We build heavy handling robots. Each takes three identical axis drives, in base, shoulder and elbow.
We need an AC servo motor with a holding brake and a multi-turn absolute encoder, 3,000 a year.

1. Output is 4.5 kW: 21.5 N m continuous at 2,000 rpm, 55 N m peak, 3,000 rpm top speed. Our 200 V class amplifier gives 23.5 A continuous and 60 A peak. There is no fan, and the air reaches 40 °C.
2. The robot casting has a 220 mm square pad, a 200 H7 register 5 mm deep, and four M12 threads on a 235 mm circle, on the diagonals. Cap screws go in from behind.
3. Our pinion needs a 35 h6 shaft end reaching 58 mm ahead of the pad, with a 10 x 8 x 45 key and an M12 centre thread. It loads the shaft with 780 N radially, 31 mm ahead of the pad, and 290 N axially.
4. The motor reaches at most 240 mm behind the pad and stays within the pad's outline. Only the power connector may rise above it, by 60 mm at most. Mass is 27 kg at most.
5. With power off it holds 30 N m, also when hot. It releases on 24 V DC at 2 A or less.
6. Position is known after a power cut, without a battery: at least 100,000 steps a turn and 1,000 turns.
7. Our harness ends in an MS 24-11 plug (A, B brake; D, E, F phases; H earth), entering from above, and an MS 18-1 plug for the encoder.
8. Gearbox oil reaches the shaft side. Protection is IP65 with plugs fitted.
9. The motor must leave its register without levering. The encoder must be replaceable with the motor in place.
10. The maker is a servo motor builder who assembles by hand. His winders turn coils on a spindle; he has none that winds inside a core.

The designer's answer:

**What the pad and the torque ask for**

The register, pad, pinion and plugs are fixed. What remains free is how to put 55 N m, a brake and an encoder into 240 mm behind the pad.

Torque grows with rotor diameter squared times length. A rotor of 118.6 mm across and 50 mm long needs 21.5 / 0.0593 = 363 N at its surface, about 20 kPa, which is reasonable without a fan. An 80 mm rotor at the same shear would need 110 mm of length. That would stretch this 217 mm motor to about 277 mm, so the flat motor wins.

The pinion load acts 49 mm ahead of the front bearing's middle, and the bearings stand 133 mm apart. The front one takes 780 x 182 / 133 = 1,070 N and the rear one 290 N.

**Coils that can be wound on a spindle**

The stator has twelve teeth, the rotor eight poles. In a one-piece core the coils would have to go in through gaps of about 3 mm between the tooth shoes, which these winders cannot do. Twelve loose tooth segments would allow spindle winding, but leave twelve pieces to hold round.

I split the core into a star and a ring. The star is 175 mm across, its shoes joined by 0.6 mm bridges. Wound bobbins slide on from outside, then a notched yoke ring closes the slots. The bridges cost some flux. Both are stamped from 0.5 mm electrical steel, 100 sheets each; the volume pays for progressive dies.

Each coil has 105 turns of 1.15 mm wire, four in parallel to a phase. At 22 A a coil carries 5.5 A, or 5.3 A/mm². Twelve coils of about 0.43 ohm hot lose 12 x 5.5² x 0.43 = 156 W. I estimate 70 V a phase at 2,000 rpm, so the motor gives 3 x 70 / 209 = 1.0 N m an ampere. In proportion, peak torque would take 55 A; as the iron saturates, I expect it to need the amplifier's whole 60 A.

**Magnets on a turning core**

Sixteen magnets sit in two rows, 7.5 degrees apart. Twelve slots and eight poles cog every 15 degrees, so the rows largely cancel each other. Ribs in the laminations locate the magnets, and a 0.3 mm aramid band holds them. At 3,000 rpm a row pulls the band with about 180 N, or 24 MPa over 7.5 mm²; aramid in epoxy bears over 1,000. The running gap is 0.7 mm.

**A frame that grips, cools and bolts up**

The frame is extruded 6063-T6, because fins, flats and tie-bolt ways all run straight through it. It is bored in one chucking. The yoke is shrunk in with 0.3 mm of interference. Hot aluminium gives back about 0.18 mm, leaving 0.12 mm; a 4 mm radial pin keys the yoke for the loosest case. At this nominal grip the mean hoop stress is at most 0.3 / 195 x 70,000 = 108 MPa. I estimate 125 MPa in the 4.4 mm walls inside the bolt ways; the tightest tolerance, 0.39 mm, adds 30 % to both. That is 163 MPa, too near 6063-T6's yield of 170 for an estimate: the walls must be calculated before release, and the tolerance narrowed if needed.

Both end brackets are A356, poured in gravity dies and turned. The front one carries the 16 mm flange, the 200 h7 pilot, 4 mm high, and three M10 jacking threads that push the motor out of its register. Eight M6 tie bolts clamp the brackets on the frame. The lobed rear bracket leaves the corners open for the M12 screws.

**A shaft fixed in front and free behind**

The pinion's 35 mm bore leads to a 40 mm seat and a sealed 6208 bearing in front. It is clamped both ways, so axial load ends there. The C45 shaft sees 780 x 40 / (π x 37.5³ / 32) = 6 MPa of bending at the bearing's circlip groove. The output key carries 55 / 0.0175 = 3,140 N on 35 x 3 mm, or 30 MPa.

The sealed 6206 behind slides against a wave washer of about 240 N, because the aluminium housing grows more than the shaft. An O-ring keeps its outer ring from creeping. Its hub reaches into the brake's bore, so the bearing takes little length of its own.

**Holding 30 N m without power**

A permanent-magnet brake would have little play, but must be released within a window of current. Springs are simpler to supply. Six of 220 N press an armature on a disc with linings of 53 mm mean radius. At a friction of 0.25, hot, two faces hold 6 x 220 x 2 x 0.053 x 0.25 = 35 N m. One face would hold 17.5 N m and fail.

The coil has 700 turns of 0.56 mm wire, 229 m in all and about 16 ohm, so it draws 1.5 A. I estimate 1,600 N of pull against 1,320 N of springs across the 0.25 mm gap. Shims set that gap. The disc floats on a splined hub, and a moulded guard keeps the leads off hub, disc and armature.

**Position that survives a power cut**

I buy a sealed 17-bit encoder with a geared 12-bit turn count: 131,072 steps and 4,096 turns, with no battery. A taper and one M5 screw fix it to the shaft; a spring coupling on two M3 screws stops it turning. Its dimensions must be confirmed with the supplier.

**Leads dressed by hand**

The power receptacle stands on a die-cast pedestal. Phase and thermistor leads drop through a lined slot to a ring-shaped circuit board that joins the coils, and the thermistors in series. They have no slack, so replacing this receptacle means opening the rear and unsoldering them. The earth lead goes half a turn round the guard to a bare seat in the rear bracket. Its length lets the bracket stand beside the motor. Encoder leads make one loop round the encoder, so the cover comes away before the plug is pulled.

**Building and opening it**

1. Wind the bobbins, build the stator with its thermistors, impregnate it and shrink it into the frame.
2. Build the rotor, magnetise and balance it, and press it into the front bearing.
3. Guide the frame over the rotor. The magnets pull hard sideways, so this needs a fixture.
4. Fit pedestal and receptacle, and solder the phase and thermistor leads from the open rear.
5. Fit the brake to the rear bracket and close the motor, turning the shaft until the spline enters. A cone on the hub finds the disc.
6. Fit the encoder, store its zero with direct current through the winding, and close the cover. Then run the brake in and measure its holding torque.

**Check against the brief**

1. Continuous torque and winding temperature: to be tested, after a heat balance at 40 °C with iron and brake coil. Peak torque: to be tested, with no current in hand; if it falls short, the core must be lengthened. Top speed: to be tested; a cold motor needs some field weakening there, which the amplifier must allow.
2. Pad, register and screws: met, with a 4 mm pilot in the 5 mm register. M12 cap heads clear the frame by 2.5 mm, so standard 24 mm washers do not fit; 20 mm ones (ISO 7092) do.
3. Shaft end and pinion loads: met. Five times the 6 MPa, for the groove's notch, is far below C45's 250 in fatigue, and the 6208 lasts (30 / 1.7)³ = 5,500 million turns.
4. Length 217 of 240 mm, connector with its pedestal 53 of 60 mm above the pad's outline, all else within it, mass about 24 of 27 kg: met.
5. Holding: met by calculation at 35 N m, if the linings keep their specified friction and the springs at least 190 N each, which their drawing must demand. An arm hangs on them, so every brake is run in and its holding torque measured on the finished motor, and the first ones must hold 30 N m hot before production starts. Current 1.5 A: met. Release: to be tested, above all at low voltage with a hot coil, whose pull at about 0.9 A (21.6 V, 140 °C) must be calculated first.
6. Position: met, 131,072 steps and 4,096 turns.
7. Plugs: shell sizes and directions met. The contact letters must be checked against the inserts before wiring.
8. Gearbox oil and IP65: to be tested. A double-lip fluororubber seal on a ground shaft track faces the oil. The flange has no seal of its own toward the pad, so the mounting instructions, not yet written, must call for sealant round the pilot. The stator pin's hole goes through the frame wall and is closed only by the press fit, so it needs sealant too.
9. Jacking out: met, by three M10 screws. The encoder is reached through four cover screws, with about 100 mm free behind for a screwdriver; freeing its self-locking taper is to be tested and needs a push-off thread from the supplier, and a new encoder needs its zero stored. The brake is released for that, and comes away with a motor that is jacked out, so the arm must be propped before either job. To find its zero the rotor turns by up to 45 degrees, half the pitch of its four pole pairs, so there the arm's weight must be balanced and not blocked: with a false zero the motor can run away. Storing it on the robot is to be tested.
10. Winding: met, on loose bobbins. Hand assembly: met, once step 3 has its fixture.

The amplifier's overload trip guards the winding by its current, and would not notice blocked cooling. Three thermistors, one to a phase, therefore lie in resin on the coils' rear ends. They respond at 140 °C, 15 below the limit of the class F wire; whether that is soon enough is to be tested. Their leads end at C and I, two of the power receptacle's three unused contacts.

The guard against blocked cooling is still missed, because the harness assigns no wires to these contacts. Before release, two more wires in the harness and an input that trips the amplifier must be agreed with the robot's builder. The model ends at the receptacle and has neither. The brake spline has about 0.25 degrees of play.

design.py (build123d, millimetres) builds the pieces and their assembly, and ends with product, the parts list, where each made piece names the folder of its shop programs. Its other words: bodies: what moves as one, the first standing still; joins: how the copies of a body hold; joints: a tree, each at 0 in the pose drawn; after: joints that move first; stops: copies that meet at the end of a range; springs: their two ends; cables: drawn only; order: each copy with the way it comes from, and how far; show: about six seconds of the product at work; stands: false if it is held, hung or bolted down; mounted: what a wall, door or bench holds; part_of: the larger machine; carries: the load of its use; yearly: how many are made in a year; spec: the ratings, loads, sizes and flows of such a product; drives: what moves each axis; tools: tool points with their payload; tolerances: datums, sizes and fits that matter, by piece. Part 1 of 3:

FILE: design.py
"""Flat 4.5 kW AC servo motor for a robot axis, with holding brake and multi-turn absolute encoder."""

from functools import cache
from math import acos, cos, degrees, hypot, pi, radians, sin, tan

from build123d import *


# A station is a distance behind the mounting face. Angles run about the shaft from the far side (0) over the top (90).

# Casting and machining
STOCK, SKIM = 1.2, 0.5  # left for machining on the poured brackets, and on the small pressure castings
DRAFT_OUT, DRAFT_IN, DRAFT_LOW = 1, 2, 4  # outer walls, inner walls, low steps
CAST_R = 1.5  # in cast corners that are machined out
CHAMFER = 0.5
EDGE_BREAK = 0.4  # on the brackets' cut edges that a hand meets
RUNNING = 0.1  # play of a spigot (H7/f7), on diameter
DRILL_POINT = 140
PITCH = {3: 0.5, 4: 0.7, 5: 0.8, 6: 1, 10: 1.5, 12: 1.75}  # ISO 261 coarse
CLEARANCE = {3: 3.4, 4: 4.5, 5: 5.5, 6: 6.6}  # ISO 273 medium
GASKET, GASKET_FITTED = 1, 0.8

# Mounting flange: 200 h7 pilot, four holes for M12 on a 235 circle
FLANGE, FLANGE_THICK, FLANGE_CORNERS, CORNER_CHAMFER = 220, 16, 268, 1
AXIS_HEIGHT, SIDE_ANGLES = FLANGE / 2, (0, 90, 180, 270)
PILOT_D, PILOT_INNER_D, PILOT_HIGH = 200, 189, 4
PILOT_BAND = 0.046  # h7, all below the size
MOUNT_D, MOUNT_CIRCLE, MOUNT_ANGLES = 13.5, 235, (45, 135, 225, 315)
JACK_THREAD, JACK_CIRCLE, JACK_OFFSET = 10, 250, 7.5
JACK_ANGLES = [MOUNT_ANGLES[k] + JACK_OFFSET for k in (0, 1, 3)]
LOCATOR_D, LOCATOR_CIRCLE, LOCATOR_ANGLE = 13, 230, 215.5
LOCATOR_DEEP = 11
RECESS_FLOOR, BOSS_D, BOSS_HIGH = 2, 70, 2.5
RIB_WIDE, RIB_HIGH = 10, 3
WEB_BACK, HUB_D, INNER_RIB_WIDE, INNER_RIB_HIGH = 7.5, 92, 4, 10
INNER_RIB_ANGLES = [22.5 + 45 * k for k in range(8)]

# Frame: a barrel with a flat and three pairs of fins on each side
FRAME_END, BARREL_D, FLAT_WIDE, FIN_THICK = 130, 212, 56, 3.4
FINS = ((43, AXIS_HEIGHT), (58.5, AXIS_HEIGHT), (66.5, 97))  # from the middle of the side, tip from the axis
FIN_TIP_R, FIN_ROOT_R = 1.2, 1
FRAME_LONG = FRAME_END - FLANGE_THICK
STATOR_D, FRAME_REAR_D, FRAME_RAW_D = 195, 193, 191.5
SPIGOT_LONG, SPIGOT_WALL = 7, 6
FRONT_SPIGOT_D, REAR_SPIGOT_D = STATOR_D, FRAME_REAR_D - RUNNING  # js6 and h6: the shrunk-in stator opens the frame's front seat, and closes its rear one
O_RING_CORD, O_GROOVE_WIDE, O_GROOVE_DEEP, O_GROOVE_FROM = 2, 2.65, 1.55, 2
SPIGOT_LANDS = (O_GROOVE_FROM / 2, O_GROOVE_FROM + O_GROOVE_WIDE + CHAMFER)  # on either side of the groove, from the shoulder
TIE_THREAD, TIE_LONG, TIE_ASIDE, TIE_OUT, TIE_WAY_D, TIE_TAPPED = 6, 130, 21, 103.5, 7.5, 11  # the ways are extruded, and stray more than drilled holes; the wall inside them carries the stator's shrink fit
TIE_POINTS = [p for s in (1, -1) for t in (1, -1) for p in ((s * TIE_ASIDE, t * TIE_OUT), (t * TIE_OUT, s * TIE_ASIDE))]
DOWEL_D, DOWEL_LONG, DOWEL_PROUD, DOWEL_SOCKET_D = 4, 12, 4, 4.4
FRONT_DOWEL, REAR_DOWEL = (0, -103.5), (103.5, 0)
DOWEL_SLOT_LONG, DOWEL_SLOT_DEEP = 6, DOWEL_PROUD + 1  # the front socket is a radial slot: the spigot centres, the dowel only clocks

# Pedestal and receptacles (MIL-DTL-5015 box receptacles, shells 24 and 18)
PEDESTAL_AT, PEDESTAL, PEDESTAL_HIGH, PEDESTAL_R = 118, 45, 26.5, 4
PEDESTAL_WALL, PEDESTAL_FLOOR, PEDESTAL_BOSS_R = 3, 4, 3.8
PEDESTAL_SCREWS = [(x, y) for x in (-14.5, 6.5) for y in (-9, 9)]  # M4, from the pedestal's centre
PEDESTAL_TAPPED, SHELL_TAPPED = 6.5, 7
PEDESTAL_SEAT, PEDESTAL_SEAT_D = 3.6, 8.5  # bare seats in the floor, through which the screws earth the pedestal
PEDESTAL_WASHER, SHELL_WASHER = (4.3, 8, 0.5), (3.2, 6, 0.4)  # serrated, they carry the earth across both gaskets
LEAD_SLOT_AT, LEAD_SLOT, LEAD_SLOT_R = -4, (13, 28), 4.5
GROMMET_WALL, GROMMET_LONG = 0.9, 14  # the pedestal gasket's collar, which lines the slot
POWER = dict(flange=44.5, holes=34.9, hole=3.9, thread=38.1, neck=34.5, high=21.5, barrel=35)
SIGNAL = dict(flange=34.9, holes=27, hole=3.3, thread=28.6, neck=25.5, high=19, barrel=25.4)
RECEPTACLE_FLANGE, RECEPTACLE_NECK, RECEPTACLE_BARREL, RECEPTACLE_CUPS, RECEPTACLE_TAPPED = 3, 7, 7, 11, 5
POWER_ROW, POWER_COLUMN, SIGNAL_PITCH = 8, 9.5, 5  # contact spacing
POWER_TURN, PHASE_SIDES = 180, (1, 0, -1)  # insert 24-11 with its key to the rear: from the key on, the rows are A B C, D E F and G H I, each from the far side

# Shaft end: 35 h6 with a DIN 6885 key and a DIN 332 M12 centre thread
SHAFT_END, SHAFT_D, SHAFT_STEP = -58, 35, -4
CENTRE_THREAD, CENTRE_TAPPED = 12, 28
OUTPUT_KEY, OUTPUT_KEY_AT = (10, 8, 45, 5), -31  # width, height, length, depth of its seat
SLEEVE_TIP, SLEEVE_BACK, SLEEVE_NECK_D, SLEEVE_WALL = -87, -9, 13, 0.8
MESH_ROUND, MESH_LONG, MESH_STRAND = 14, 11, 1.1

# Bearings and seal (ISO 15 and ISO 6194: bore, outside, width), circlips (DIN 471: shaft, groove, thickness, groove width)
SEAL, SEAL_AT = (40, 58, 8), -2
SEAL_TRACK_D, SEAL_OVER = 39.95, 0.25  # the bearing passes its track without touching; the rubber case's oversize
FRONT_BEARING, FRONT_BEARING_AT = (40, 80, 18), 9  # 6208
REAR_BEARING, REAR_BEARING_AT = (30, 62, 16), 143  # 6206
FRONT_BEARING_BACK = FRONT_BEARING_AT + FRONT_BEARING[2]
SEAT_OVER, RELIEF_WIDE, RELIEF_DEEP = 0.01, 2, 0.25  # the middle of the k6 seats, and their grinding reliefs
CLIP_40, CLIP_50, CLIP_35 = (40, 37.5, 1.75, 1.85), (50, 47, 2, 2.15), (35, 33, 1.5, 1.6)
RETAINER_D, RETAINER_BORE, RETAINER_THICK, RETAINER_CIRCLE, RETAINER_TAPPED = 108, 71, 3, 95, 11
RETAINER_ANGLES, RETAINER_BOSS_D = INNER_RIB_ANGLES[::2], 11
HUB_END = FRONT_BEARING_BACK - 0.2  # the outer ring stands proud, so that the retainer clamps it
WAVE_WASHER, WAVES, WAVE_ROOM, WAVE_FREE = (51, 61, 0.6), 4, 2, 3.6  # 150 N/mm: 240 N of preload
CREEP_RING_AT, CREEP_GROOVE_DEEP = 151, 1.75  # an O-ring, squeezed by an eighth, keeps the sliding outer ring from creeping

# Stator: a split core, of a star of 12 teeth and a yoke ring. Each tooth takes a ready-wound bobbin with 105 turns of 1.15 mm wire; four in parallel to a phase, in star
STACK_AT, SHEET, SHEETS = 36, 0.5, 100
STACK = SHEET * SHEETS
STACK_END = STACK_AT + STACK
TEETH, STATOR_BORE = 12, 120
SHRINK, SHRINK_BAND = 0.3, [-0.04, 0.09]  # the frame goes on at 150 C, and grows 0.18 more than the stack when the motor is hot
TOOTH_ANGLES = [(k + 0.5) * 360 / TEETH for k in range(TEETH)]
SLOT_ANGLES = [k * 360 / TEETH for k in range(TEETH)]
TOOTH_WIDE, SHOE_WIDE, SHOE_AT, YOKE_AT = 18, 28, 62, 85.5
STAR_D, BRIDGE, STAR_PLAY = 175, 0.6, 0.03  # bridges join the shoes; the frame's grip closes the play at the teeth's ends
STATOR_PIN_AT, STATOR_PIN_ANGLE, STATOR_PIN_LONG, STATOR_PIN_PROUD = STACK_AT + 5, TOOTH_ANGLES[10], 10, 2  # keys the yoke to the frame
LINER, SADDLE, CHEEK_HIGH, LINER_DRAFT, LINER_PLAY = 0.8, 1.5, 15, 0.5, 0.05  # tooth insulator
LINER_R, LINER_END_ROOM = 0.5, 0.4  # its inside corners, and the room at each end of the stack that lets them clear the tooth
FILM, FILM_R, FILM_NOSE, FILM_WING, FILM_LONG = 0.25, 0.3, 62, 4.5, 78  # slot separator
COIL_GAP, COIL_LEAD_D, COIL_LEADS = 1.4, 1.3, ((67.5, 5), (78, -5))
RING_BOARD, RING_BOARD_AT = (122, 185, 2), STACK_END + CHEEK_HIGH  # bore, outside, thickness
COIL_HOLE_D, PHASE_HOLE_D, PHASE_PITCH, PHASE_UP = 1.6, 3, 13, 84
PHASE_PADS = [(k * PHASE_PITCH, PHASE_UP) for k in PHASE_SIDES]  # U, V, W, straight under the lead slot
THERMISTOR, THERMISTOR_OUT, THERMISTOR_LEAD_D, THERMISTOR_HOLE_D = (3.5, 7, 3), 66.5, 0.7, 1  # size outward, across and high; its middle from the axis
THERMISTOR_ANGLES, THERMISTOR_LEADS = TOOTH_ANGLES[2:5], [(THERMISTOR_OUT, y) for y in (-2, 2)]  # three neighbouring teeth belong to three phases
THERMISTOR_PADS = [(-5, PHASE_UP), (-8, PHASE_UP + 4)]  # for the leads from contacts C and I

# Rotor: 8 poles in two rows of loaf-shaped magnets
POLES, SKEW, CORE_FLATS, CORE_BORE = 8, 7.5, 108, 50
CORE_HOLE_D, CORE_HOLE_CIRCLE, CORE_KEY = 16, 81, (14, 9, 50, 5.5)
MAGNET_WIDE, MAGNET_THICK, MAGNET_EDGE, MAGNET_LONG, MAGNET_PLAY = 36, 5, 1.2, 24.8, 0.1
BAND_THICK, CORE_D, END_PLATE_THICK, STACK_PLAY = 0.3, 116, 2, 0.5
COLLAR_D, COLLAR_LONG, WAIST_D, TAIL_D, TAIL_FROM, TAIL_END = 58, 5, 44, 18, 160, 170

# Rear bracket
REAR_PLATE, LOBE_WIDE, LOBE_R, PLATE_EDGE_R = 7, 140, 10, 1.5
BRAKE_SEAT, REAR_FACE, CUP_BORE, CUP_D = 160, 169, 176, 185
PAD_D, PAD_HIGH, PAD_WIDE = 110, 3.5, 13  # raised seats of the cover and the brake screws
COVER_PILOT_D, COVER_PILOT_BORE, COVER_PILOT_HIGH, TAIL_WAY_D = 80, 65, 3.6, 20
EARTH_CIRCLE, EARTH_ANGLE, EARTH_BOSS_D, EARTH_TAPPED, LUG_THICK, LUG_LONG = 164, -105, 10, 11, 1, 17
EARTH_SEAT_D = CUP_BORE - 1.5  # the boss is faced out to here, and left bare
LOCK_WASHER, SEAL_WASHER = (5.3, 10, 0.6), (6.7, 10, 1)  # under the earth screw and the brake screws

# Spring-applied brake: 6 x 220 N on two linings of 53 mm mean radius hold 42 N m at a static friction of 0.3, and 35 at the least allowed, 0.25;
BRAKE_D, BRAKE_BORE, BRAKE_LONG, AIR_GAP = 147, 76, 28, 0.25
COIL_GROOVE, LEAD_NOTCH, NOTCH_ANGLE = (90, 118, 21), 8, 165  # inside, outside, depth
TAPED_COIL, COIL_TAPE = (COIL_GROOVE[0] + 0.2, COIL_GROOVE[1] - 0.2, COIL_GROOVE[2] - 1), 0.25  # the tape insulates the winding from the earthed body
COIL_SUNK, TAIL_OPENING = COIL_GROOVE[2] - TAPED_COIL[2], (4.4, 2.2)  # under the pole face; where the two tails leave the tape
BRAKE_CIRCLE, BRAKE_ANGLES = 134, (30, 150, 270)
SPRING_CIRCLE, SPRING_ANGLES, SPRING_POCKET_D = 132, range(0, 360, 60), 10.5
SPRING_D, SPRING_WIRE, SPRING_COILS, SPRING_FITTED, SPRING_FREE = 10, 2, 5, 20, 23.5
ARMATURE_THICK, PLATE_THICK, PLATE_D, PLATE_BORE, EAR_WIDE = 7.7, 5.7, 124, 80, 16  # ground from 8 and 6
DISC_THICK, LINING, SPACER_D, SPACER_PLAY = 3.8, (90, 122, 2), 10, 0.2
BOND_LINE, SHIM = 0.05, (6.2, 10, 0.5)  # shims of 0.2 to 0.8 in steps of 0.05 are picked to the measured pack, and set the air gap within 0.03
SPLINE_MODULE, SPLINE_TEETH, SPLINE_PLAY, SPLINE_EDGE = 2, 34, 0.15, 0.8
HUB_AT, HUB_LONG, HUB_KEY = 110, 20, (10, 8, 18, 5)
HUB_NOSE_D, HUB_NOSE_LONG = 61, 6  # a cone from under the teeth's roots, which finds a disc that lies 2 off centre
POLE_FACE = BRAKE_SEAT - BRAKE_LONG
ARMATURE_AT = POLE_FACE - AIR_GAP - ARMATURE_THICK
DISC_AT = ARMATURE_AT - LINING[2] - BOND_LINE - DISC_THICK
PLATE_AT = DISC_AT - BOND_LINE - LINING[2] - PLATE_THICK
SPACER_LONG = POLE_FACE - PLATE_AT - PLATE_THICK - SHIM[2]

# Brake guard: it walls off all that moves from the ring-shaped room in which the leads lie
GUARD_BORE, GUARD_WALL, GUARD_FLOOR_BORE, GUARD_HEAD_WAY_D = BRAKE_D + 1.2, 1.6, 116, 11.5
GUARD_FROM, GUARD_END = RING_BOARD_AT + RING_BOARD[2] + 1.5, POLE_FACE + 1
GUARD_ANGLES = [a + 60 for a in BRAKE_ANGLES]
BRAKE_SOCKET, BRAKE_SOCKET_OUT, BRAKE_SOCKET_BACK = (7, 7, 17), 80.5, 5  # Micro-Fit 3.0, 2 ways: across, high, long
BRAKE_SOCKET_ANGLE, BRAKE_SOCKET_EAR, BRAKE_PLUG_OUT, BRAKE_PITCH, GUARD_TAB = 180, 1.4, 8, 3, (11, 15)

# Encoder, bought aligned and sealed: 58 housing, 1:10 taper shaft of 9.25 with a central M5 screw, spring coupling
LEAF_AT, LEAF_THICK, LEAF_WIDE, LEAF_HIGH = REAR_FACE + COVER_PILOT_HIGH, 0.3, 8, 13
LEAF_RING, LEAF_CIRCLE, LEAF_TAPPED = (60, 65), 72, 7
ENCODER_AT, ENCODER_D, ENCODER_LONG, ENCODER_SHAFT_D, SPINDLE_SCREW_AT = 174, 58, 33, 12, 197
TAPER_D, TAPER, TAPER_LONG, COUPLING_DEEP, COUPLING_TAPPED = 9.25, 1 / 10, 11, 13, 12
SOCKET, SOCKET_OUT, SOCKET_PITCH = (14, 6, 5), 22, 2  # on the encoder's back
COVER_AT, COVER_LONG, COVER_D, COVER_WALL = REAR_FACE + GASKET_FITTED, 47, 88, 3.3
TURRET_WIDE, TURRET_HIGH, TURRET_ROOF, SIGNAL_AT, SIGNAL_WAY_D = 42, 57.5, 7.5, 23, 26
COVER_CIRCLE, COVER_ANGLES, COVER_EAR_D, COVER_EAR_THICK, COVER_TAPPED = 97, (45, 135, 225, 315), 11, 4.5, 5.8


def polar(radius, angle):
    return radius * cos(radians(angle)), radius * sin(radians(angle))


def on_circle(diameter, angles):
    return [polar(diameter / 2, a) for a in angles]


def lean(depth, angle):
    return depth * tan(radians(angle))


def outline(points, plane=Plane.XY):
    """A face through corners (x, y), or (x, y, radius) where they are rounded."""
    with BuildSketch(plane) as sketch:
        turn = sum(a[0] * b[1] - a[1] * b[0] for a, b in zip(points, [*points[1:], points[0]]))
        Polygon(*[p[:2] for p in points[::1 if turn > 0 else -1]], align=None)
        for x, y, radius in (p for p in points if len(p) == 3):
            fillet(sketch.vertices().sort_by_distance((x, y))[0], radius)
    return sketch.sketch


def half_section(points):
    """The section (radius, z) of a round piece."""
    return outline(points, Plane.XZ)


def ring(bore, outside, z=0):
    with BuildSketch(Plane.XY.offset(z)) as sketch:
        Circle(outside / 2)
        Circle(bore / 2, mode=Mode.SUBTRACT)
    return sketch.sketch


def ring_section(bore, outside, long, edge):
    """A sleeve's section with all four edges chamfered."""
    a, b = bore / 2, outside / 2
    return [(a + edge, 0), (b - edge, 0), (b, edge), (b, long - edge), (b - edge, long), (a + edge, long), (a, long - edge), (a, edge)]


def tap_drill(size):
    return round(size - PITCH[size] + 0.01, 1)


def drilled_depth(size, tapped):
    return tapped + 2 * PITCH[size]


@cache
def blind_hole(diameter, depth):
    """A drilled hole from z = 0 down, with the drill's point."""
    point = lean(diameter / 2, 90 - DRILL_POINT / 2)
    with BuildPart() as hole:
        revolve(half_section([(0, 0), (diameter / 2, 0), (diameter / 2, -depth), (0, -depth - point)]), Axis.Z)
    return hole.part


@cache
def tapped_hole(size, tapped):
    """A blind thread from z = 0 down, with the rest of its core hole."""
    with BuildPart() as hole:
        add(blind_hole(tap_drill(size), drilled_depth(size, tapped)))
        Cylinder(size / 2, tapped, align=(Align.CENTER, Align.CENTER, Align.MAX))
    return hole.part


def facing_down(z):
    return Location((0, 0, z), (180, 0, 0))


def spigot_contour(diameter, way):
    """A bracket's spigot from its end to its shoulder at z = 0, with the lead-in."""
    r = diameter / 2
    return [(r - CHAMFER, way * SPIGOT_LONG), (r, way * (SPIGOT_LONG - 1)), (r, 0)]


def o_ring_groove(diameter, z):
    return ring(diameter - 2 * O_GROOVE_DEEP, diameter + 1, z)


# Front bracket

SEAL_BACK = SEAL_AT + SEAL[2]
SEAL_LIP_R = SEAL[1] / 2 - 1.5
FRONT_FACE_CUT = [(PILOT_INNER_D / 2 - 1, -PILOT_HIGH), (PILOT_D / 2 - CHAMFER, -PILOT_HIGH), (PILOT_D / 2, CHAMFER - PILOT_HIGH), (PILOT_D / 2, 0), (FLANGE_CORNERS / 2 + 1, 0)]
FRONT_SEAL_CUT = [(SEAL[1] / 2 + CHAMFER, -BOSS_HIGH), (SEAL[1] / 2, 1 - BOSS_HIGH), (SEAL[1] / 2, SEAL_BACK), (SEAL_LIP_R, SEAL_BACK), (SEAL_LIP_R, FRONT_BEARING_AT)]
FRONT_SPIGOT_CUT = [(STATOR_D / 2 - SPIGOT_WALL - 1, FLANGE_THICK + SPIGOT_LONG), *[(r, FLANGE_THICK + z) for r, z in spigot_contour(FRONT_SPIGOT_D, 1)], (FLANGE_CORNERS / 2 + 1, FLANGE_THICK)]
FRONT_SEAT_CUT = [(RETAINER_D / 2 + 1, HUB_END), (FRONT_BEARING[1] / 2 + CHAMFER, HUB_END), (FRONT_BEARING[1] / 2, HUB_END - CHAMFER), (FRONT_BEARING[1] / 2, FRONT_BEARING_AT),
                  (RETAINER_BORE / 2 - 1.5, FRONT_BEARING_AT)]
CORNER_CUTS = [[(FLANGE_CORNERS / 2 - CORNER_CHAMFER, z), (FLANGE_CORNERS / 2 + CORNER_CHAMFER, z + way * 2 * CORNER_CHAMFER)] for z, way in ((0, 1), (FLANGE_THICK, -1))]
PILOT_EDGE_R = PILOT_INNER_D / 2 - lean(STOCK, DRAFT_LOW)
PILOT_EDGE_CUT = [(PILOT_EDGE_R + EDGE_BREAK, -PILOT_HIGH), (PILOT_EDGE_R - EDGE_BREAK, 2 * EDGE_BREAK - PILOT_HIGH)]
FLANGE_EDGES = [(FLANGE / 2 - lean(FLANGE_THICK + STOCK - z, DRAFT_OUT), z) for z in (0, FLANGE_THICK)]  # where a drafted side meets the two turned faces
SIDE_CUTS = [[(r - EDGE_BREAK, z), (r + EDGE_BREAK, z + way * 2 * EDGE_BREAK)] for (r, z), way in zip(FLANGE_EDGES, (1, -1))]


def turned_off(contour, z):
    """What the lathe takes off: all between a contour and the plane z outside the piece."""
    return half_section([(contour[0][0], z), *contour, (contour[-1][0], z)])


def rib_section(wide, high, plane):
    """A cast rib standing on y = 0, with draft, rounded crest and filleted root."""
    top, foot = wide / 2, wide / 2 + lean(high, DRAFT_LOW if high < 5 else DRAFT_IN)
    side = [(foot + 2, -1), (foot + 2, -0.05), (foot, -0.05, 1.2), (top, high, 1)]
    return outline(side + [(-p[0], *p[1:]) for p in reversed(side)], plane)


@cache
def front_bracket_casting():
    pilot, lip = -PILOT_HIGH - STOCK, SEAL_BACK - STOCK
    back, spigot, hub = FLANGE_THICK + STOCK, FLANGE_THICK + SPIGOT_LONG + STOCK, HUB_END + STOCK
    seal_r, seat_r, spigot_r, pilot_r = SEAL[1] / 2 - STOCK, FRONT_BEARING[1] / 2 - STOCK, STATOR_D / 2 + STOCK, PILOT_D / 2 + STOCK
    inner_r, joint_r, shoulder, relief = STATOR_D / 2 - SPIGOT_WALL, PILOT_D / 2 + 4, FRONT_BEARING_AT + STOCK, FRONT_BEARING_AT - 0.8
    with BuildPart() as casting:
        with BuildSketch(Plane(facing_down(back))) as flange:
            Rectangle(FLANGE, FLANGE)
            Circle(FLANGE_CORNERS / 2, mode=Mode.INTERSECT)
            fillet(flange.vertices(), 3)
        extrude(amount=back + STOCK, taper=DRAFT_OUT)
        Cylinder(joint_r - 1, 4 * back, mode=Mode.SUBTRACT)
        revolve(half_section([
            (seal_r, -BOSS_HIGH), (BOSS_D / 2, -BOSS_HIGH, 1), (BOSS_D / 2 + lean(BOSS_HIGH + RECESS_FLOOR, DRAFT_LOW), RECESS_FLOOR, 1.5),
            (PILOT_INNER_D / 2 - lean(RECESS_FLOOR - pilot, DRAFT_LOW), RECESS_FLOOR, 1), (PILOT_INNER_D / 2, pilot), (pilot_r, pilot),
            (pilot_r + lean(PILOT_HIGH, DRAFT_LOW), -STOCK, CAST_R), (joint_r, -STOCK), (joint_r, back), (spigot_r + lean(SPIGOT_LONG, DRAFT_IN), back, CAST_R), (spigot_r, spigot),
            (inner_r, spigot), (inner_r - lean(spigot - WEB_BACK, DRAFT_IN), WEB_BACK, 2), (HUB_D / 2 + lean(hub - WEB_BACK, DRAFT_IN), WEB_BACK, 2), (HUB_D / 2, hub),
            (seat_r, hub), (seat_r - lean(hub - shoulder, DRAFT_IN), shoulder, CAST_R), (RETAINER_BORE / 2, shoulder), (RETAINER_BORE / 2 - 0.5, relief), (SEAL_LIP_R - STOCK, relief),
            (SEAL_LIP_R - STOCK - lean(relief - lip, DRAFT_LOW), lip), (seal_r - lean(lip + BOSS_HIGH, DRAFT_IN), lip, 1)]), Axis.Z)
        for angle in MOUNT_ANGLES:
            root = Plane((*polar(BOSS_D / 2 - 3, angle), RECESS_FLOOR), x_dir=(*polar(1, angle - 90), 0), z_dir=(*polar(1, angle), 0))
            extrude(rib_section(RIB_WIDE, RIB_HIGH, root), (PILOT_INNER_D - BOSS_D) / 2 + 5, dir=root.z_dir)
        for angle in INNER_RIB_ANGLES:
            root = Plane((*polar(HUB_D / 2 - 2, angle), WEB_BACK), x_dir=(*polar(1, angle + 90), 0), z_dir=(*polar(1, angle), 0))
            extrude(rib_section(INNER_RIB_WIDE, INNER_RIB_HIGH, root), inner_r - HUB_D / 2 + 4, dir=root.z_dir)
        with Locations((0, 0, WEB_BACK - 1)), Locations(*on_circle(RETAINER_CIRCLE, RETAINER_ANGLES)):
            Cone(RETAINER_BOSS_D / 2 + lean(hub - WEB_BACK, DRAFT_IN), RETAINER_BOSS_D / 2, hub - WEB_BACK + 1, align=(Align.CENTER, Align.CENTER, Align.MIN))
    return casting.part


def make_front_bracket():
    with BuildPart() as bracket:
        add(front_bracket_casting())
        for contour, outside in ((FRONT_FACE_CUT, -10), (PILOT_EDGE_CUT, -10), ([*FRONT_SEAL_CUT, (0, FRONT_BEARING_AT)], -10), (FRONT_SPIGOT_CUT, 30), (FRONT_SEAT_CUT, 30), *zip(CORNER_CUTS, (-10, 30))):
            revolve(turned_off(contour, outside), Axis.Z, mode=Mode.SUBTRACT)
        for contour, outside in zip(SIDE_CUTS, (-10, 30)):
            for angle in SIDE_ANGLES:
                extrude(turned_off(contour, outside).rotate(Axis.Z, angle), FLANGE / 2, both=True, mode=Mode.SUBTRACT)
        extrude(o_ring_groove(STATOR_D, FLANGE_THICK + O_GROOVE_FROM), O_GROOVE_WIDE, mode=Mode.SUBTRACT)
        for face, jack_mouth in ((facing_down(0), 1), (Pos(0, 0, FLANGE_THICK), EDGE_BREAK)):
            with Locations(*on_circle(MOUNT_CIRCLE, MOUNT_ANGLES)), Locations(face):
                CounterSinkHole(MOUNT_D / 2, MOUNT_D / 2 + EDGE_BREAK, counter_sink_angle=90)
            with Locations(*on_circle(JACK_CIRCLE, JACK_ANGLES)), Locations(face):
                CounterSinkHole(JACK_THREAD / 2, JACK_THREAD / 2 + jack_mouth, counter_sink_angle=90)
        with Locations(polar(LOCATOR_CIRCLE / 2, LOCATOR_ANGLE)), Locations(facing_down(0)):
            add(blind_hole(LOCATOR_D, LOCATOR_DEEP), mode=Mode.SUBTRACT)
            CounterSinkHole(LOCATOR_D / 2, LOCATOR_D / 2 + EDGE_BREAK, LOCATOR_DEEP, 90)
        with Locations((0, 0, FLANGE_THICK)), Locations(*TIE_POINTS):
            add(tapped_hole(TIE_THREAD, TIE_TAPPED), mode=Mode.SUBTRACT)
        with BuildSketch(Plane.XY.offset(FLANGE_THICK)):
            with Locations(FRONT_DOWEL):
                SlotOverall(DOWEL_SLOT_LONG, DOWEL_SOCKET_D, rotation=90)
        extrude(amount=-DOWEL_SLOT_DEEP, mode=Mode.SUBTRACT)
        with Locations((0, 0, HUB_END)), Locations(*on_circle(RETAINER_CIRCLE, RETAINER_ANGLES)):
            add(tapped_hole(5, RETAINER_TAPPED), mode=Mode.SUBTRACT)
    return bracket.part


def make_bearing_retainer():
    with BuildPart() as retainer:
        extrude(ring(RETAINER_BORE, RETAINER_D), RETAINER_THICK)
        with Locations(*on_circle(RETAINER_CIRCLE, RETAINER_ANGLES)):
            Hole(CLEARANCE[5] / 2)
    return retainer.part


# Frame

FRAME_BORE_CUT = [(STATOR_D / 2 + CHAMFER, 0), (STATOR_D / 2, 1.5), (STATOR_D / 2, STACK_END - FLANGE_THICK), (FRAME_REAR_D / 2, STACK_END - FLANGE_THICK),
                  (FRAME_REAR_D / 2, FRAME_LONG - 1.5), (FRAME_REAR_D / 2 + CHAMFER, FRAME_LONG)]
DOWEL_SEAT_DEEP = DOWEL_LONG - DOWEL_PROUD + 2


@cache
def frame_profile():
    with BuildSketch() as profile:
        Circle(BARREL_D / 2)
        for angle in (0, 90):
            Rectangle(FLAT_WIDE, FLANGE, angle)
            for aside, tip in FINS:
                with Locations(polar(aside, angle), polar(-aside, angle)):
                    Rectangle(FIN_THICK, 2 * tip, angle)
        fillet([v for v in profile.vertices() if hypot(v.X, v.Y) > BARREL_D / 2 + 0.1], FIN_TIP_R)
        fillet([v for v in profile.vertices() if hypot(v.X, v.Y) < BARREL_D / 2 + 0.1], FIN_ROOT_R)
        Circle(FRAME_RAW_D / 2, mode=Mode.SUBTRACT)
        with Locations(*TIE_POINTS):
            Circle(TIE_WAY_D / 2, mode=Mode.SUBTRACT)
    return profile.sketch


def make_frame():
    top = Plane((0, AXIS_HEIGHT, PEDESTAL_AT - FLANGE_THICK), x_dir=(0, 0, 1), z_dir=(0, 1, 0))
    with BuildPart() as frame:
        extrude(frame_profile(), FRAME_LONG)
        revolve(half_section([(0, 0), *FRAME_BORE_CUT, (0, FRAME_LONG)]), Axis.Z, mode=Mode.SUBTRACT)
        with BuildSketch(top):
            with Locations((LEAD_SLOT_AT, 0)):
                RectangleRounded(*LEAD_SLOT, LEAD_SLOT_R)
        extrude(amount=-20, mode=Mode.SUBTRACT)
        with Locations(top), Locations(*PEDESTAL_SCREWS):
            add(tapped_hole(4, PEDESTAL_TAPPED), mode=Mode.SUBTRACT)
        with Locations(Pos(FRONT_DOWEL) * facing_down(0), (*REAR_DOWEL, FRAME_LONG)):
            add(blind_hole(DOWEL_D - 0.02, DOWEL_SEAT_DEEP), mode=Mode.SUBTRACT)
        with Locations(Plane((*polar(BARREL_D / 2, STATOR_PIN_ANGLE), STATOR_PIN_AT - FLANGE_THICK), z_dir=(*polar(1, STATOR_PIN_ANGLE), 0))):
            Hole((DOWEL_D - 0.02) / 2, STATOR_PIN_LONG)
    return frame.part


# Rear bracket: z = 0 is the face that lies on the frame

CUP_FLOOR, CUP_BACK = BRAKE_SEAT - FRAME_END, REAR_FACE - FRAME_END
REAR_HUB_END, REAR_SEAT_FLOOR = REAR_BEARING_AT - FRAME_END - 1, REAR_BEARING_AT + REAR_BEARING[2] + WAVE_ROOM - FRAME_END
REAR_HUB_R, COVER_PILOT_R = (BRAKE_BORE - RUNNING) / 2, (COVER_PILOT_D - RUNNING) / 2
CREEP_GROOVE_D, CREEP_GROOVE_AT = REAR_BEARING[1] + 2 * CREEP_GROOVE_DEEP, CREEP_RING_AT - FRAME_END - O_GROOVE_WIDE / 2
REAR_SPIGOT_CUT = [(CUP_BORE / 2 - 1, -SPIGOT_LONG), *spigot_contour(REAR_SPIGOT_D, -1), (hypot(LOBE_WIDE, FLANGE) / 2, 0)]
REAR_HUB_CUT = [(REAR_BEARING[1] / 2 - 2, REAR_HUB_END), (REAR_HUB_R - CHAMFER, REAR_HUB_END), (REAR_HUB_R, REAR_HUB_END + CHAMFER), (REAR_HUB_R, CUP_FLOOR), (BRAKE_D / 2 + 1, CUP_FLOOR)]
REAR_SEAT_CUT = [(REAR_BEARING[1] / 2 + CHAMFER, REAR_HUB_END), (REAR_BEARING[1] / 2 + SEAT_OVER, REAR_HUB_END + 1), (REAR_BEARING[1] / 2 + SEAT_OVER, REAR_SEAT_FLOOR), (TAIL_WAY_D / 2, REAR_SEAT_FLOOR), (TAIL_WAY_D / 2, CUP_BACK + 1)]
REAR_FACE_CUT = [(COVER_PILOT_BORE / 2 - 1, CUP_BACK + COVER_PILOT_HIGH), (COVER_PILOT_R - CHAMFER, CUP_BACK + COVER_PILOT_HIGH), (COVER_PILOT_R, CUP_BACK + COVER_PILOT_HIGH - CHAMFER), (COVER_PILOT_R, CUP_BACK), (CUP_D / 2, CUP_BACK)]


@cache
def rear_bracket_casting():
    mouth, floor, back, pilot = -SPIGOT_LONG - STOCK, CUP_FLOOR - STOCK, CUP_BACK + STOCK, CUP_BACK + COVER_PILOT_HIGH + STOCK
    hub_end, seat_floor, joint_r, skin = REAR_HUB_END - STOCK, REAR_SEAT_FLOOR - STOCK, FRAME_REAR_D / 2 + 4.5, CUP_BACK - PAD_HIGH
    spigot_r, hub_r, seat_r, pilot_r = FRAME_REAR_D / 2 + STOCK, BRAKE_BORE / 2 + STOCK, REAR_BEARING[1] / 2 - STOCK, COVER_PILOT_D / 2 + STOCK
    with BuildPart() as casting:
        with BuildSketch(Plane.XY.offset(-STOCK)) as plate:
            Circle(BARREL_D / 2)
            for angle in (0, 90):
                RectangleRounded(LOBE_WIDE, FLANGE, LOBE_R, angle)
            fillet([v for v in plate.vertices() if hypot(v.X, v.Y) < BARREL_D / 2 + 0.1], 2)
        extrude(amount=REAR_PLATE + STOCK, taper=DRAFT_IN)
        fillet(casting.edges().group_by(Axis.Z)[-1], PLATE_EDGE_R)
        Cylinder(joint_r - 1, 4 * REAR_PLATE, mode=Mode.SUBTRACT)
        revolve(half_section([
            (0, seat_floor), (0, CUP_BACK), (COVER_PILOT_BORE / 2 - lean(COVER_PILOT_HIGH, DRAFT_LOW), CUP_BACK, 1), (COVER_PILOT_BORE / 2, pilot),
            (pilot_r, pilot), (pilot_r + lean(COVER_PILOT_HIGH, DRAFT_LOW), back, CAST_R), (PAD_D / 2, back), (PAD_D / 2 + lean(back - skin, DRAFT_LOW), skin, 1),
            (CUP_D / 2 - lean(skin - REAR_PLATE, DRAFT_IN), skin, 7), (CUP_D / 2, REAR_PLATE, 2),
            (joint_r, REAR_PLATE), (joint_r, -STOCK), (spigot_r + lean(SPIGOT_LONG, DRAFT_IN), -STOCK, CAST_R), (spigot_r, mouth),
            (CUP_BORE / 2, mouth), (CUP_BORE / 2 - lean(floor - mouth, DRAFT_IN), floor, 3), (hub_r + lean(floor - hub_end, DRAFT_IN), floor, CAST_R), (hub_r, hub_end),
            (seat_r, hub_end), (seat_r - lean(seat_floor - hub_end, DRAFT_IN), seat_floor, CAST_R)]), Axis.Z)
        with BuildSketch(Plane.XY.offset(back)):
            with Locations((0, PAD_D / 2 - 5)):
                RectangleRounded(TURRET_WIDE + 3, 2 * (TURRET_HIGH + 8) - PAD_D, 5)
            with PolarLocations(BRAKE_CIRCLE / 2 - PAD_WIDE / 2, len(BRAKE_ANGLES), BRAKE_ANGLES[0]):
                SlotCenterToCenter(PAD_WIDE, PAD_WIDE)
        extrude(amount=skin - back - 1, taper=-DRAFT_LOW)
        with BuildSketch(Plane.XY.offset(-STOCK)):
            with PolarLocations(EARTH_CIRCLE / 2, 1, EARTH_ANGLE):
                Circle(EARTH_BOSS_D / 2)
                Rectangle(7, EARTH_BOSS_D, align=(Align.MIN, Align.CENTER))
        extrude(amount=CUP_FLOOR + STOCK + 1, taper=-DRAFT_IN)
    return casting.part


def face_outline(piece, z):
    """The outer edge of the turned face at z."""
    return max((face.outer_wire() for face in piece.faces().filter_by(Plane.XY).filter_by_position(Axis.Z, z - 0.01, z + 0.01)), key=lambda wire: wire.length)


def make_rear_bracket():
    with BuildPart() as bracket:
        add(rear_bracket_casting())
        for contour, outside in ((REAR_SPIGOT_CUT, -10), (REAR_HUB_CUT, -10), ([*REAR_SEAT_CUT, (0, CUP_BACK + 1)], -10), (REAR_FACE_CUT, 50)):
            revolve(turned_off(contour, outside), Axis.Z, mode=Mode.SUBTRACT)
        for z in (0, CUP_BACK):
            chamfer(face_outline(bracket.part, z).edges(), EDGE_BREAK)
        extrude(o_ring_groove(FRAME_REAR_D, -O_GROOVE_FROM - O_GROOVE_WIDE), O_GROOVE_WIDE, mode=Mode.SUBTRACT)
        extrude(ring(BRAKE_BORE / 2, CREEP_GROOVE_D, CREEP_GROOVE_AT), O_GROOVE_WIDE, mode=Mode.SUBTRACT)
        with Locations(*TIE_POINTS, *on_circle(BRAKE_CIRCLE, BRAKE_ANGLES)):
            Hole(CLEARANCE[6] / 2)
        with Locations(REAR_DOWEL):
            Hole(DOWEL_SOCKET_D / 2)
        with Locations((0, 0, CUP_BACK)), Locations(*on_circle(COVER_CIRCLE, COVER_ANGLES)):
            add(tapped_hole(4, COVER_TAPPED), mode=Mode.SUBTRACT)
        with Locations((0, 0, CUP_BACK + COVER_PILOT_HIGH)), Locations(*on_circle(LEAF_CIRCLE, (0, 180))):
            add(tapped_hole(3, LEAF_TAPPED), mode=Mode.SUBTRACT)
        extrude(ring(BRAKE_D, EARTH_SEAT_D), -SPIGOT_LONG, mode=Mode.SUBTRACT)
        with Locations(polar(EARTH_CIRCLE / 2, EARTH_ANGLE)), Locations(facing_down(0)):
            add(tapped_hole(5, EARTH_TAPPED), mode=Mode.SUBTRACT)
    return bracket.part


# Pedestal: x along the motor, z up from its foot

def square_points(spacing):
    return [(x * spacing / 2, y * spacing / 2) for x, y in ((1, 1), (-1, 1), (-1, -1), (1, -1))]


@cache
def pedestal_room():
    """The hollow, with the lead slot through the floor."""
    top = PEDESTAL_HIGH + SKIM
    with BuildPart() as room:
        with BuildSketch(Plane(facing_down(top))) as mouth:
            Rectangle(PEDESTAL - 2 * PEDESTAL_WALL, PEDESTAL - 2 * PEDESTAL_WALL)
            with Locations(*square_points(POWER["holes"])):
                Circle(PEDESTAL_BOSS_R, mode=Mode.SUBTRACT)
            fillet(mouth.vertices(), 2.5)
        extrude(amount=top - PEDESTAL_FLOOR, taper=1.5)
        fillet(room.edges().group_by(Axis.Z)[0], 0.8)
        with BuildSketch(Plane.XY.offset(-SKIM)):
            with Locations((LEAD_SLOT_AT, 0)):
                RectangleRounded(*LEAD_SLOT, LEAD_SLOT_R)
        extrude(amount=PEDESTAL_FLOOR + 2 * SKIM, taper=-DRAFT_LOW)
    return room.part


@cache
def pedestal_casting():
    with BuildPart() as casting:
        with BuildSketch(Plane(facing_down(PEDESTAL_HIGH + SKIM))):
            RectangleRounded(PEDESTAL, PEDESTAL, PEDESTAL_R)
        extrude(amount=PEDESTAL_HIGH + 2 * SKIM, taper=DRAFT_OUT)
        add(pedestal_room(), mode=Mode.SUBTRACT)
    return casting.part


def make_pedestal():
    with BuildPart() as pedestal:
        add(pedestal_casting())
        split(bisect_by=Plane.XY)
        split(bisect_by=Plane.XY.offset(PEDESTAL_HIGH), keep=Keep.BOTTOM)
        with Locations((0, 0, PEDESTAL_HIGH)), Locations(*PEDESTAL_SCREWS):
            CounterBoreHole(CLEARANCE[4] / 2, PEDESTAL_SEAT_D / 2, PEDESTAL_HIGH - PEDESTAL_SEAT)
        with Locations((0, 0, PEDESTAL_HIGH)), Locations(*square_points(POWER["holes"])):
            add(tapped_hole(3, SHELL_TAPPED), mode=Mode.SUBTRACT)
    return pedestal.part


def lead_slot(inset=0, z=0):
    with BuildSketch(Plane(facing_down(z))) as slot:
        with Locations((LEAD_SLOT_AT, 0)):
            RectangleRounded(*(size - 2 * inset for size in LEAD_SLOT), LEAD_SLOT_R - inset)
    return slot.sketch


def grommet_way():
    with BuildPart() as way:
        extrude(lead_slot(GROMMET_WALL, GASKET), GASKET + GROMMET_LONG, taper=LINER_DRAFT)
    return way.part


def make_pedestal_gasket():
    """It lies on the frame alone, and ends at the rear bracket."""
    front, rear = 0.5 - PEDESTAL / 2, FRAME_END - PEDESTAL_AT
    with BuildPart() as gasket:
        with BuildSketch():
            with Locations(((front + rear) / 2, 0)):
                RectangleRounded(rear - front, PEDESTAL - 1, PEDESTAL_R)
        extrude(amount=GASKET)
        extrude(lead_slot(), GROMMET_LONG, taper=LINER_DRAFT)
        add(grommet_way(), mode=Mode.SUBTRACT)
        with Locations(*PEDESTAL_SCREWS):
            Hole(CLEARANCE[4] / 2)
    return gasket.part


# Encoder cover: z = 0 is its rim

def keyhole(diameter, wide, high, corner, blend):
    with BuildSketch() as shape:
        Circle(diameter / 2)
        with Locations((0, high / 2)):
            Rectangle(wide, high)
        fillet(shape.vertices().group_by(Axis.Y)[-1], corner)
        fillet([v for v in shape.vertices() if hypot(v.X, v.Y) < diameter / 2 + 0.1], blend)
    return shape.sketch


def cover_outside():
    return keyhole(COVER_D, TURRET_WIDE, TURRET_HIGH + SKIM + lean(COVER_LONG, DRAFT_OUT), 4, 4)


def cover_inside():
    """The roof is thick only at its sides, where the receptacle's threads end blind."""
    with BuildSketch() as inside:
        add(keyhole(COVER_D - 2 * COVER_WALL, TURRET_WIDE - 2 * COVER_WALL, TURRET_HIGH - TURRET_ROOF, 3, 6))
        with Locations((0, TURRET_HIGH - COVER_WALL)):
            RectangleRounded(SIGNAL["holes"] - 7, 2 * TURRET_ROOF, 2.5, align=(Align.CENTER, Align.MAX))
        fillet([v for v in inside.vertices() if abs(v.Y + TURRET_ROOF - TURRET_HIGH) < 0.01 and abs(v.X) < SIGNAL["holes"] / 2], 1)
    return inside.sketch


def cover_ears():
    with BuildSketch() as ears:
        with PolarLocations(COVER_CIRCLE / 2, len(COVER_ANGLES), COVER_ANGLES[0]):
            Circle(COVER_EAR_D / 2)
            Rectangle(7, COVER_EAR_D, align=(Align.MAX, Align.CENTER))
    return ears.sketch


@cache
def cover_room():
    with BuildPart() as room:
        extrude(cover_inside().moved(Location((0, 0, -SKIM))), COVER_LONG - COVER_WALL + SKIM, taper=1.5)
        fillet(room.edges().group_by(Axis.Z)[-1], 1)
    return room.part


@cache
def cover_casting():
    with BuildPart() as casting:
        extrude(cover_outside().moved(Location((0, 0, -SKIM))), COVER_LONG + SKIM, taper=DRAFT_OUT)
        fillet(casting.edges().group_by(Axis.Z)[-1], 2.5)
        extrude(cover_ears().moved(Location((0, 0, -SKIM))), COVER_EAR_THICK + SKIM, taper=DRAFT_IN)
        add(cover_room(), mode=Mode.SUBTRACT)
    return casting.part


def make_encoder_cover():
    roof = Plane((0, TURRET_HIGH, SIGNAL_AT), x_dir=(0, 0, 1), z_dir=(0, 1, 0))
    with BuildPart() as cover:
        add(cover_casting())
        split(bisect_by=Plane.XY)
        split(bisect_by=roof, keep=Keep.BOTTOM)
        with Locations(*on_circle(COVER_CIRCLE, COVER_ANGLES)):
            Hole(CLEARANCE[4] / 2)
        with BuildSketch(roof):
            Circle(SIGNAL_WAY_D / 2)
        extrude(amount=-TURRET_ROOF - 2, mode=Mode.SUBTRACT)
        with Locations(roof), Locations(*square_points(SIGNAL["holes"])):
            add(tapped_hole(3, RECEPTACLE_TAPPED), mode=Mode.SUBTRACT)
    return cover.part


def make_cover_gasket():
    with BuildPart() as gasket:
        with BuildSketch():
            add(cover_outside())
            add(cover_ears())
            add(cover_inside(), mode=Mode.SUBTRACT)
            with Locations(*on_circle(COVER_CIRCLE, COVER_ANGLES)):
                Circle(CLEARANCE[4] / 2, mode=Mode.SUBTRACT)
        extrude(amount=GASKET)
    return gasket.part


# Shaft: z is the station

COLLAR_AT, CORE_CLIP_BACK = STACK_END + END_PLATE_THICK, STACK_AT - END_PLATE_THICK - STACK_PLAY
# each step from an end toward the collar: diameter, where it starts, where it ends, lead-in
FRONT_STEPS = [(SHAFT_D, SHAFT_END, SHAFT_STEP, 1), (FRONT_BEARING[0] + SEAT_OVER, SHAFT_STEP, FRONT_BEARING_BACK, 1), (CORE_BORE - 0.02, FRONT_BEARING_BACK, COLLAR_AT, CHAMFER), (COLLAR_D, COLLAR_AT, COLLAR_AT + COLLAR_LONG / 2, CHAMFER)]
REAR_STEPS = [(TAIL_D, TAIL_END, TAIL_FROM, CHAMFER), (REAR_BEARING[0] + SEAT_OVER, TAIL_FROM, REAR_BEARING_AT, CHAMFER), (CLIP_35[0] - 0.02, REAR_BEARING_AT, HUB_AT, CHAMFER),
              (WAIST_D, HUB_AT, COLLAR_AT + COLLAR_LONG, CHAMFER), (COLLAR_D, COLLAR_AT + COLLAR_LONG, COLLAR_AT + COLLAR_LONG / 2, CHAMFER)]
# grooves: root diameter, front wall, width
FRONT_GROOVES = [(SHAFT_D - 2 * RELIEF_DEEP, SHAFT_STEP - RELIEF_WIDE, RELIEF_WIDE), (CLIP_40[1], FRONT_BEARING_AT - CLIP_40[3], CLIP_40[3]),
                 (FRONT_BEARING[0] - 2 * RELIEF_DEEP, FRONT_BEARING_BACK - RELIEF_WIDE, RELIEF_WIDE), (CLIP_50[1], CORE_CLIP_BACK - CLIP_50[3], CLIP_50[3])]
REAR_GROOVES = [(REAR_BEARING[0] - 2 * RELIEF_DEEP, REAR_BEARING_AT, RELIEF_WIDE), (CLIP_35[1], HUB_AT + HUB_LONG, CLIP_35[3])]
# key seats: the shaft's diameter there, the key, its middle
KEY_SEATS = [(SHAFT_D, OUTPUT_KEY, OUTPUT_KEY_AT), (CORE_BORE, CORE_KEY, STACK_AT + STACK / 2), (CLIP_35[0], HUB_KEY, HUB_AT + HUB_LONG / 2)]
KEY_TIGHT = 0.03  # P9 seats
CENTRE_MOUTH_D, COUPLING_MOUTH_D = 15, 10.5  # 60 degree centres
COUPLING_BORE = [(TAPER_D / 2, TAIL_END), ((TAPER_D - TAPER * COUPLING_DEEP) / 2, TAIL_END - COUPLING_DEEP)]


def stepped(steps):
    """The contour (radius, z) of a row of steps."""
    points = []
    for diameter, start, end, edge in steps:
        points += [(diameter / 2 - edge, start), (diameter / 2, start + (edge if end > start else -edge)), (diameter / 2, end)]
    return points

def make_shaft():
    with BuildPart() as shaft:
        revolve(half_section([(0, SHAFT_END), *stepped(FRONT_STEPS)[:-1], *stepped(REAR_STEPS)[-2::-1], (0, TAIL_END)]), Axis.Z)
        extrude(ring(SEAL_TRACK_D, COLLAR_D, SHAFT_STEP), FRONT_BEARING_AT - SHAFT_STEP, mode=Mode.SUBTRACT)
        for root, z, wide in FRONT_GROOVES + REAR_GROOVES:
            extrude(ring(root, COLLAR_D, z), wide, mode=Mode.SUBTRACT)
        for diameter, (wide, high, long, deep), z in KEY_SEATS:
            with BuildSketch(Plane((diameter / 2 - deep, 0, z), x_dir=(0, 0, 1), z_dir=(1, 0, 0))):
                SlotOverall(long, wide - KEY_TIGHT)
            extrude(amount=high, mode=Mode.SUBTRACT)
        with Locations(facing_down(SHAFT_END)):
            add(tapped_hole(CENTRE_THREAD, CENTRE_TAPPED), mode=Mode.SUBTRACT)
            CounterSinkHole(CENTRE_THREAD / 2, CENTRE_MOUTH_D / 2, 5, 60)
        revolve(half_section([(0, TAIL_END), *COUPLING_BORE, (0, TAIL_END - COUPLING_DEEP)]), Axis.Z, mode=Mode.SUBTRACT)
        with Locations((0, 0, TAIL_END)):
            CounterSinkHole(5 / 2, COUPLING_MOUTH_D / 2, COUPLING_DEEP, 60)
        with Locations((0, 0, TAIL_END - COUPLING_DEEP)):
            add(tapped_hole(5, COUPLING_TAPPED), mode=Mode.SUBTRACT)
    return shaft.part


# Rotor

def keyed_bore(diameter, key):
    """A bore with its DIN 6885 keyway toward +x."""
    wide, high, _, deep = key
    with BuildSketch() as bore:
        Circle(diameter / 2)
        Rectangle(diameter / 2 - deep + high + 0.3, wide + 0.02, align=(Align.MIN, Align.CENTER))
    return bore.sketch


def make_rotor_lamination():
    """The magnets lie in seats between ribs. These stand half the skew off the keyway, so that the half stack that is turned over gives the whole skew."""
    with BuildPart() as lamination:
        with BuildSketch():
            Circle(CORE_D / 2)
            with PolarLocations(CORE_FLATS / 2, POLES, SKEW / 2):
                Rectangle(MAGNET_THICK, MAGNET_WIDE + 2 * MAGNET_PLAY, align=(Align.MIN, Align.CENTER), mode=Mode.SUBTRACT)
            add(keyed_bore(CORE_BORE, CORE_KEY), mode=Mode.SUBTRACT)
            with PolarLocations(CORE_HOLE_CIRCLE / 2, POLES):
                Circle(CORE_HOLE_D / 2, mode=Mode.SUBTRACT)
        extrude(amount=SHEET)
    return lamination.part


def make_end_plate():
    with BuildPart() as plate:
        extrude(ring(CORE_BORE + 0.2, CORE_D), END_PLATE_THICK)
    return plate.part


def make_magnet():
    with BuildPart() as magnet:
        with BuildSketch():
            with BuildLine():
                Polyline((MAGNET_EDGE, -MAGNET_WIDE / 2), (0, -MAGNET_WIDE / 2), (0, MAGNET_WIDE / 2), (MAGNET_EDGE, MAGNET_WIDE / 2))
                ThreePointArc((MAGNET_EDGE, MAGNET_WIDE / 2), (MAGNET_THICK, 0), (MAGNET_EDGE, -MAGNET_WIDE / 2))
            make_face()
        extrude(amount=MAGNET_LONG / 2, both=True)
    return magnet.part


def make_rotor_band():
    with BuildPart() as band:
        extrude(ring(CORE_FLATS + 2 * MAGNET_THICK, CORE_FLATS + 2 * (MAGNET_THICK + BAND_THICK)), STACK)
    return band.part


# Stator: insulator and coil have x outward along their tooth, the separator along its slot

def teeth(play=0):
    """The twelve shanks, with round ends."""
    with BuildSketch() as shanks:
        with PolarLocations(SHOE_AT, TEETH, TOOTH_ANGLES[0]):
            Rectangle(STAR_D / 2, TOOTH_WIDE + 2 * play, align=(Align.MIN, Align.CENTER))
        Circle(STAR_D / 2 + play, mode=Mode.INTERSECT)
    return shanks.sketch


def make_stator_lamination():
    """The star: its slots are open to the outside, and the wound bobbins slide on from there."""
    with BuildPart() as lamination:
        with BuildSketch():
            Circle(STATOR_BORE / 2 + BRIDGE)
            with PolarLocations(SHOE_AT, TEETH, TOOTH_ANGLES[0]):
                Rectangle(5, SHOE_WIDE, align=(Align.MAX, Align.CENTER))
            add(teeth())
            Circle(STATOR_BORE / 2, mode=Mode.SUBTRACT)
        extrude(amount=SHEET)
    return lamination.part


def make_yoke_lamination():
    """It closes the slots, with a notch for each tooth's end and one for the frame's pin."""
    with BuildPart() as lamination:
        with BuildSketch():
            Circle((STATOR_D + SHRINK) / 2)
            RegularPolygon(YOKE_AT, TEETH, major_radius=False, mode=Mode.SUBTRACT)
            add(teeth(STAR_PLAY), mode=Mode.SUBTRACT)
            with PolarLocations(STATOR_D / 2, 1, STATOR_PIN_ANGLE):
                RectangleRounded(2 * STATOR_PIN_PROUD + 0.6, DOWEL_D + 0.2, 0.5, mode=Mode.SUBTRACT)
        extrude(amount=SHEET)
    return lamination.part


CHEEK_BACK, INNER_CHEEK, OUTER_CHEEK = YOKE_AT - FILM - LINER_PLAY, 16, 21.9  # half widths, at the cheeks' backs
COIL_FROM, COIL_TO = SHOE_AT + LINER + lean(INNER_CHEEK, LINER_DRAFT), CHEEK_BACK - LINER - lean(OUTER_CHEEK, LINER_DRAFT)
BOBBIN_MIDDLE = (SHOE_AT + CHEEK_BACK) / 2
COIL_WINDOW = (TOOTH_WIDE / 2 + LINER_PLAY + lean(BOBBIN_MIDDLE - SHOE_AT, LINER_DRAFT) + LINER, STACK / 2 + SADDLE)  # half sizes


def mirrored(points):
    return points + [(p[0], -p[1], *p[2:]) for p in reversed(points)]


@cache
def insulator_outside():
    """Two cheeks that are wider than the coil, on a barrel that is closed all round and runs into them with a radius."""
    half, crest = COIL_WINDOW
    inner = [(SHOE_AT, 0), (SHOE_AT, INNER_CHEEK), (SHOE_AT + LINER, INNER_CHEEK + lean(LINER, 180 / TEETH)), (COIL_FROM, 0)]
    outer = [(CHEEK_BACK, 0), (CHEEK_BACK, OUTER_CHEEK), (CHEEK_BACK - LINER, OUTER_CHEEK), (COIL_TO, 0)]
    with BuildPart() as outside:
        for cheek in (inner, outer):
            extrude(outline(cheek), STACK / 2 + CHEEK_HIGH, both=True)
        shoulder = crest - lean(half, LINER_DRAFT)
        barrel = [(0, crest), (half, shoulder, SADDLE), (half, -shoulder, SADDLE), (0, -crest)]
        extrude(outline(barrel, Plane.YZ.offset(SHOE_AT)), CHEEK_BACK - SHOE_AT, dir=(1, 0, 0))
        fillet([e for e in outside.edges() if 0.1 < e.center().Y < half + 0.1 and abs(e.center().Z) < crest and e.bounding_box().size.X < LINER], LINER_R)
        mirror(about=Plane.XZ)
    return outside.part


@cache
def insulator_inside():
    """The tooth's room, which widens toward both ends."""
    with BuildPart() as inside:
        with BuildSketch(Plane.YZ.offset(BOBBIN_MIDDLE)):
            RectangleRounded(TOOTH_WIDE + 2 * LINER_PLAY, STACK + 2 * LINER_END_ROOM, LINER_R)
        extrude(amount=BOBBIN_MIDDLE - SHOE_AT, taper=-LINER_DRAFT)
        mirror(about=Plane.YZ.offset(BOBBIN_MIDDLE))
    return inside.part


def make_tooth_insulator():
    with BuildPart() as insulator:
        add(insulator_outside())
        add(insulator_inside(), mode=Mode.SUBTRACT)
        fillet([e for back in insulator.faces().filter_by(Plane.YZ) for mouth in back.inner_wires() for e in mouth.edges()], LINER_R + LINER)
    return insulator.part


def make_stator_coil():
    half, crest = COIL_WINDOW
    with BuildPart() as coil:
        for x in (COIL_FROM, COIL_TO):
            build = lean(x, 180 / TEETH) - COIL_GAP / 2 - half
            with BuildSketch(Plane.YZ.offset(x)):
                RectangleRounded(2 * (half + build), 2 * (crest + build), build + SADDLE)
        loft(ruled=True)
        with BuildSketch(Plane.YZ):
            RectangleRounded(2 * half, 2 * crest, SADDLE)
        extrude(amount=YOKE_AT, mode=Mode.SUBTRACT)
        fillet([e for side in coil.faces().filter_by(Plane.YZ) for e in side.inner_wires()[0].edges()], COIL_LEAD_D / 2)
        with BuildSketch(Plane.XY.offset(crest + 1)):
            with Locations(*COIL_LEADS):
                Circle(COIL_LEAD_D / 2)
        extrude(amount=CHEEK_HIGH - SADDLE + RING_BOARD[2])
    return coil.part


FILM_FOLD = 90 + 180 / TEETH
FILM_LEG = (CHEEK_BACK + LINER_PLAY / 2 - FILM_R) / cos(pi / TEETH) - lean(2 * FILM_R + FILM, 180 / TEETH) - FILM_NOSE


def make_slot_separator():
    """A folded film that parts two phases; its wings lap behind the cheeks, and cover the yoke between them."""
    middle = FILM_R + FILM / 2
    with BuildPart() as separator:
        with BuildSketch():
            with BuildLine():
                nose = JernArc((FILM_NOSE - middle, 0), (0, 1), middle, -90)
                leg = PolarLine(nose @ 1, FILM_LEG, 0)
                fold = JernArc(leg @ 1, (1, 0), middle, FILM_FOLD)
                PolarLine(fold @ 1, FILM_WING, FILM_FOLD)
                mirror(about=Plane.XZ)
            trace(line_width=FILM)
        extrude(amount=FILM_LONG / 2, both=True)
    return separator.part


def make_thermistor():
    """It lies on the slope of its coil's rear end, placed as the coil is; its two leads stand in the connection board."""
    half, crest = COIL_WINDOW
    wide, across, high = THERMISTOR
    foot = [(x, crest + lean(x, 180 / TEETH) - COIL_GAP / 2 - half) for x in (THERMISTOR_OUT - wide / 2, THERMISTOR_OUT + wide / 2)]
    start = foot[1][1]
    with BuildPart() as thermistor:
        extrude(outline([*foot, *[(x, z + high, 1) for x, z in reversed(foot)]], Plane.XZ), across / 2, both=True)
        with BuildSketch(Plane.XY.offset(start)):
            with Locations(*THERMISTOR_LEADS):
                Circle(THERMISTOR_LEAD_D / 2)
        extrude(amount=STACK / 2 + CHEEK_HIGH + RING_BOARD[2] + 1 - start)
    return thermistor.part


def coil_lead_points(angle, leads=COIL_LEADS):
    return [(x * cos(radians(angle)) - y * sin(radians(angle)), x * sin(radians(angle)) + y * cos(radians(angle))) for x, y in leads]
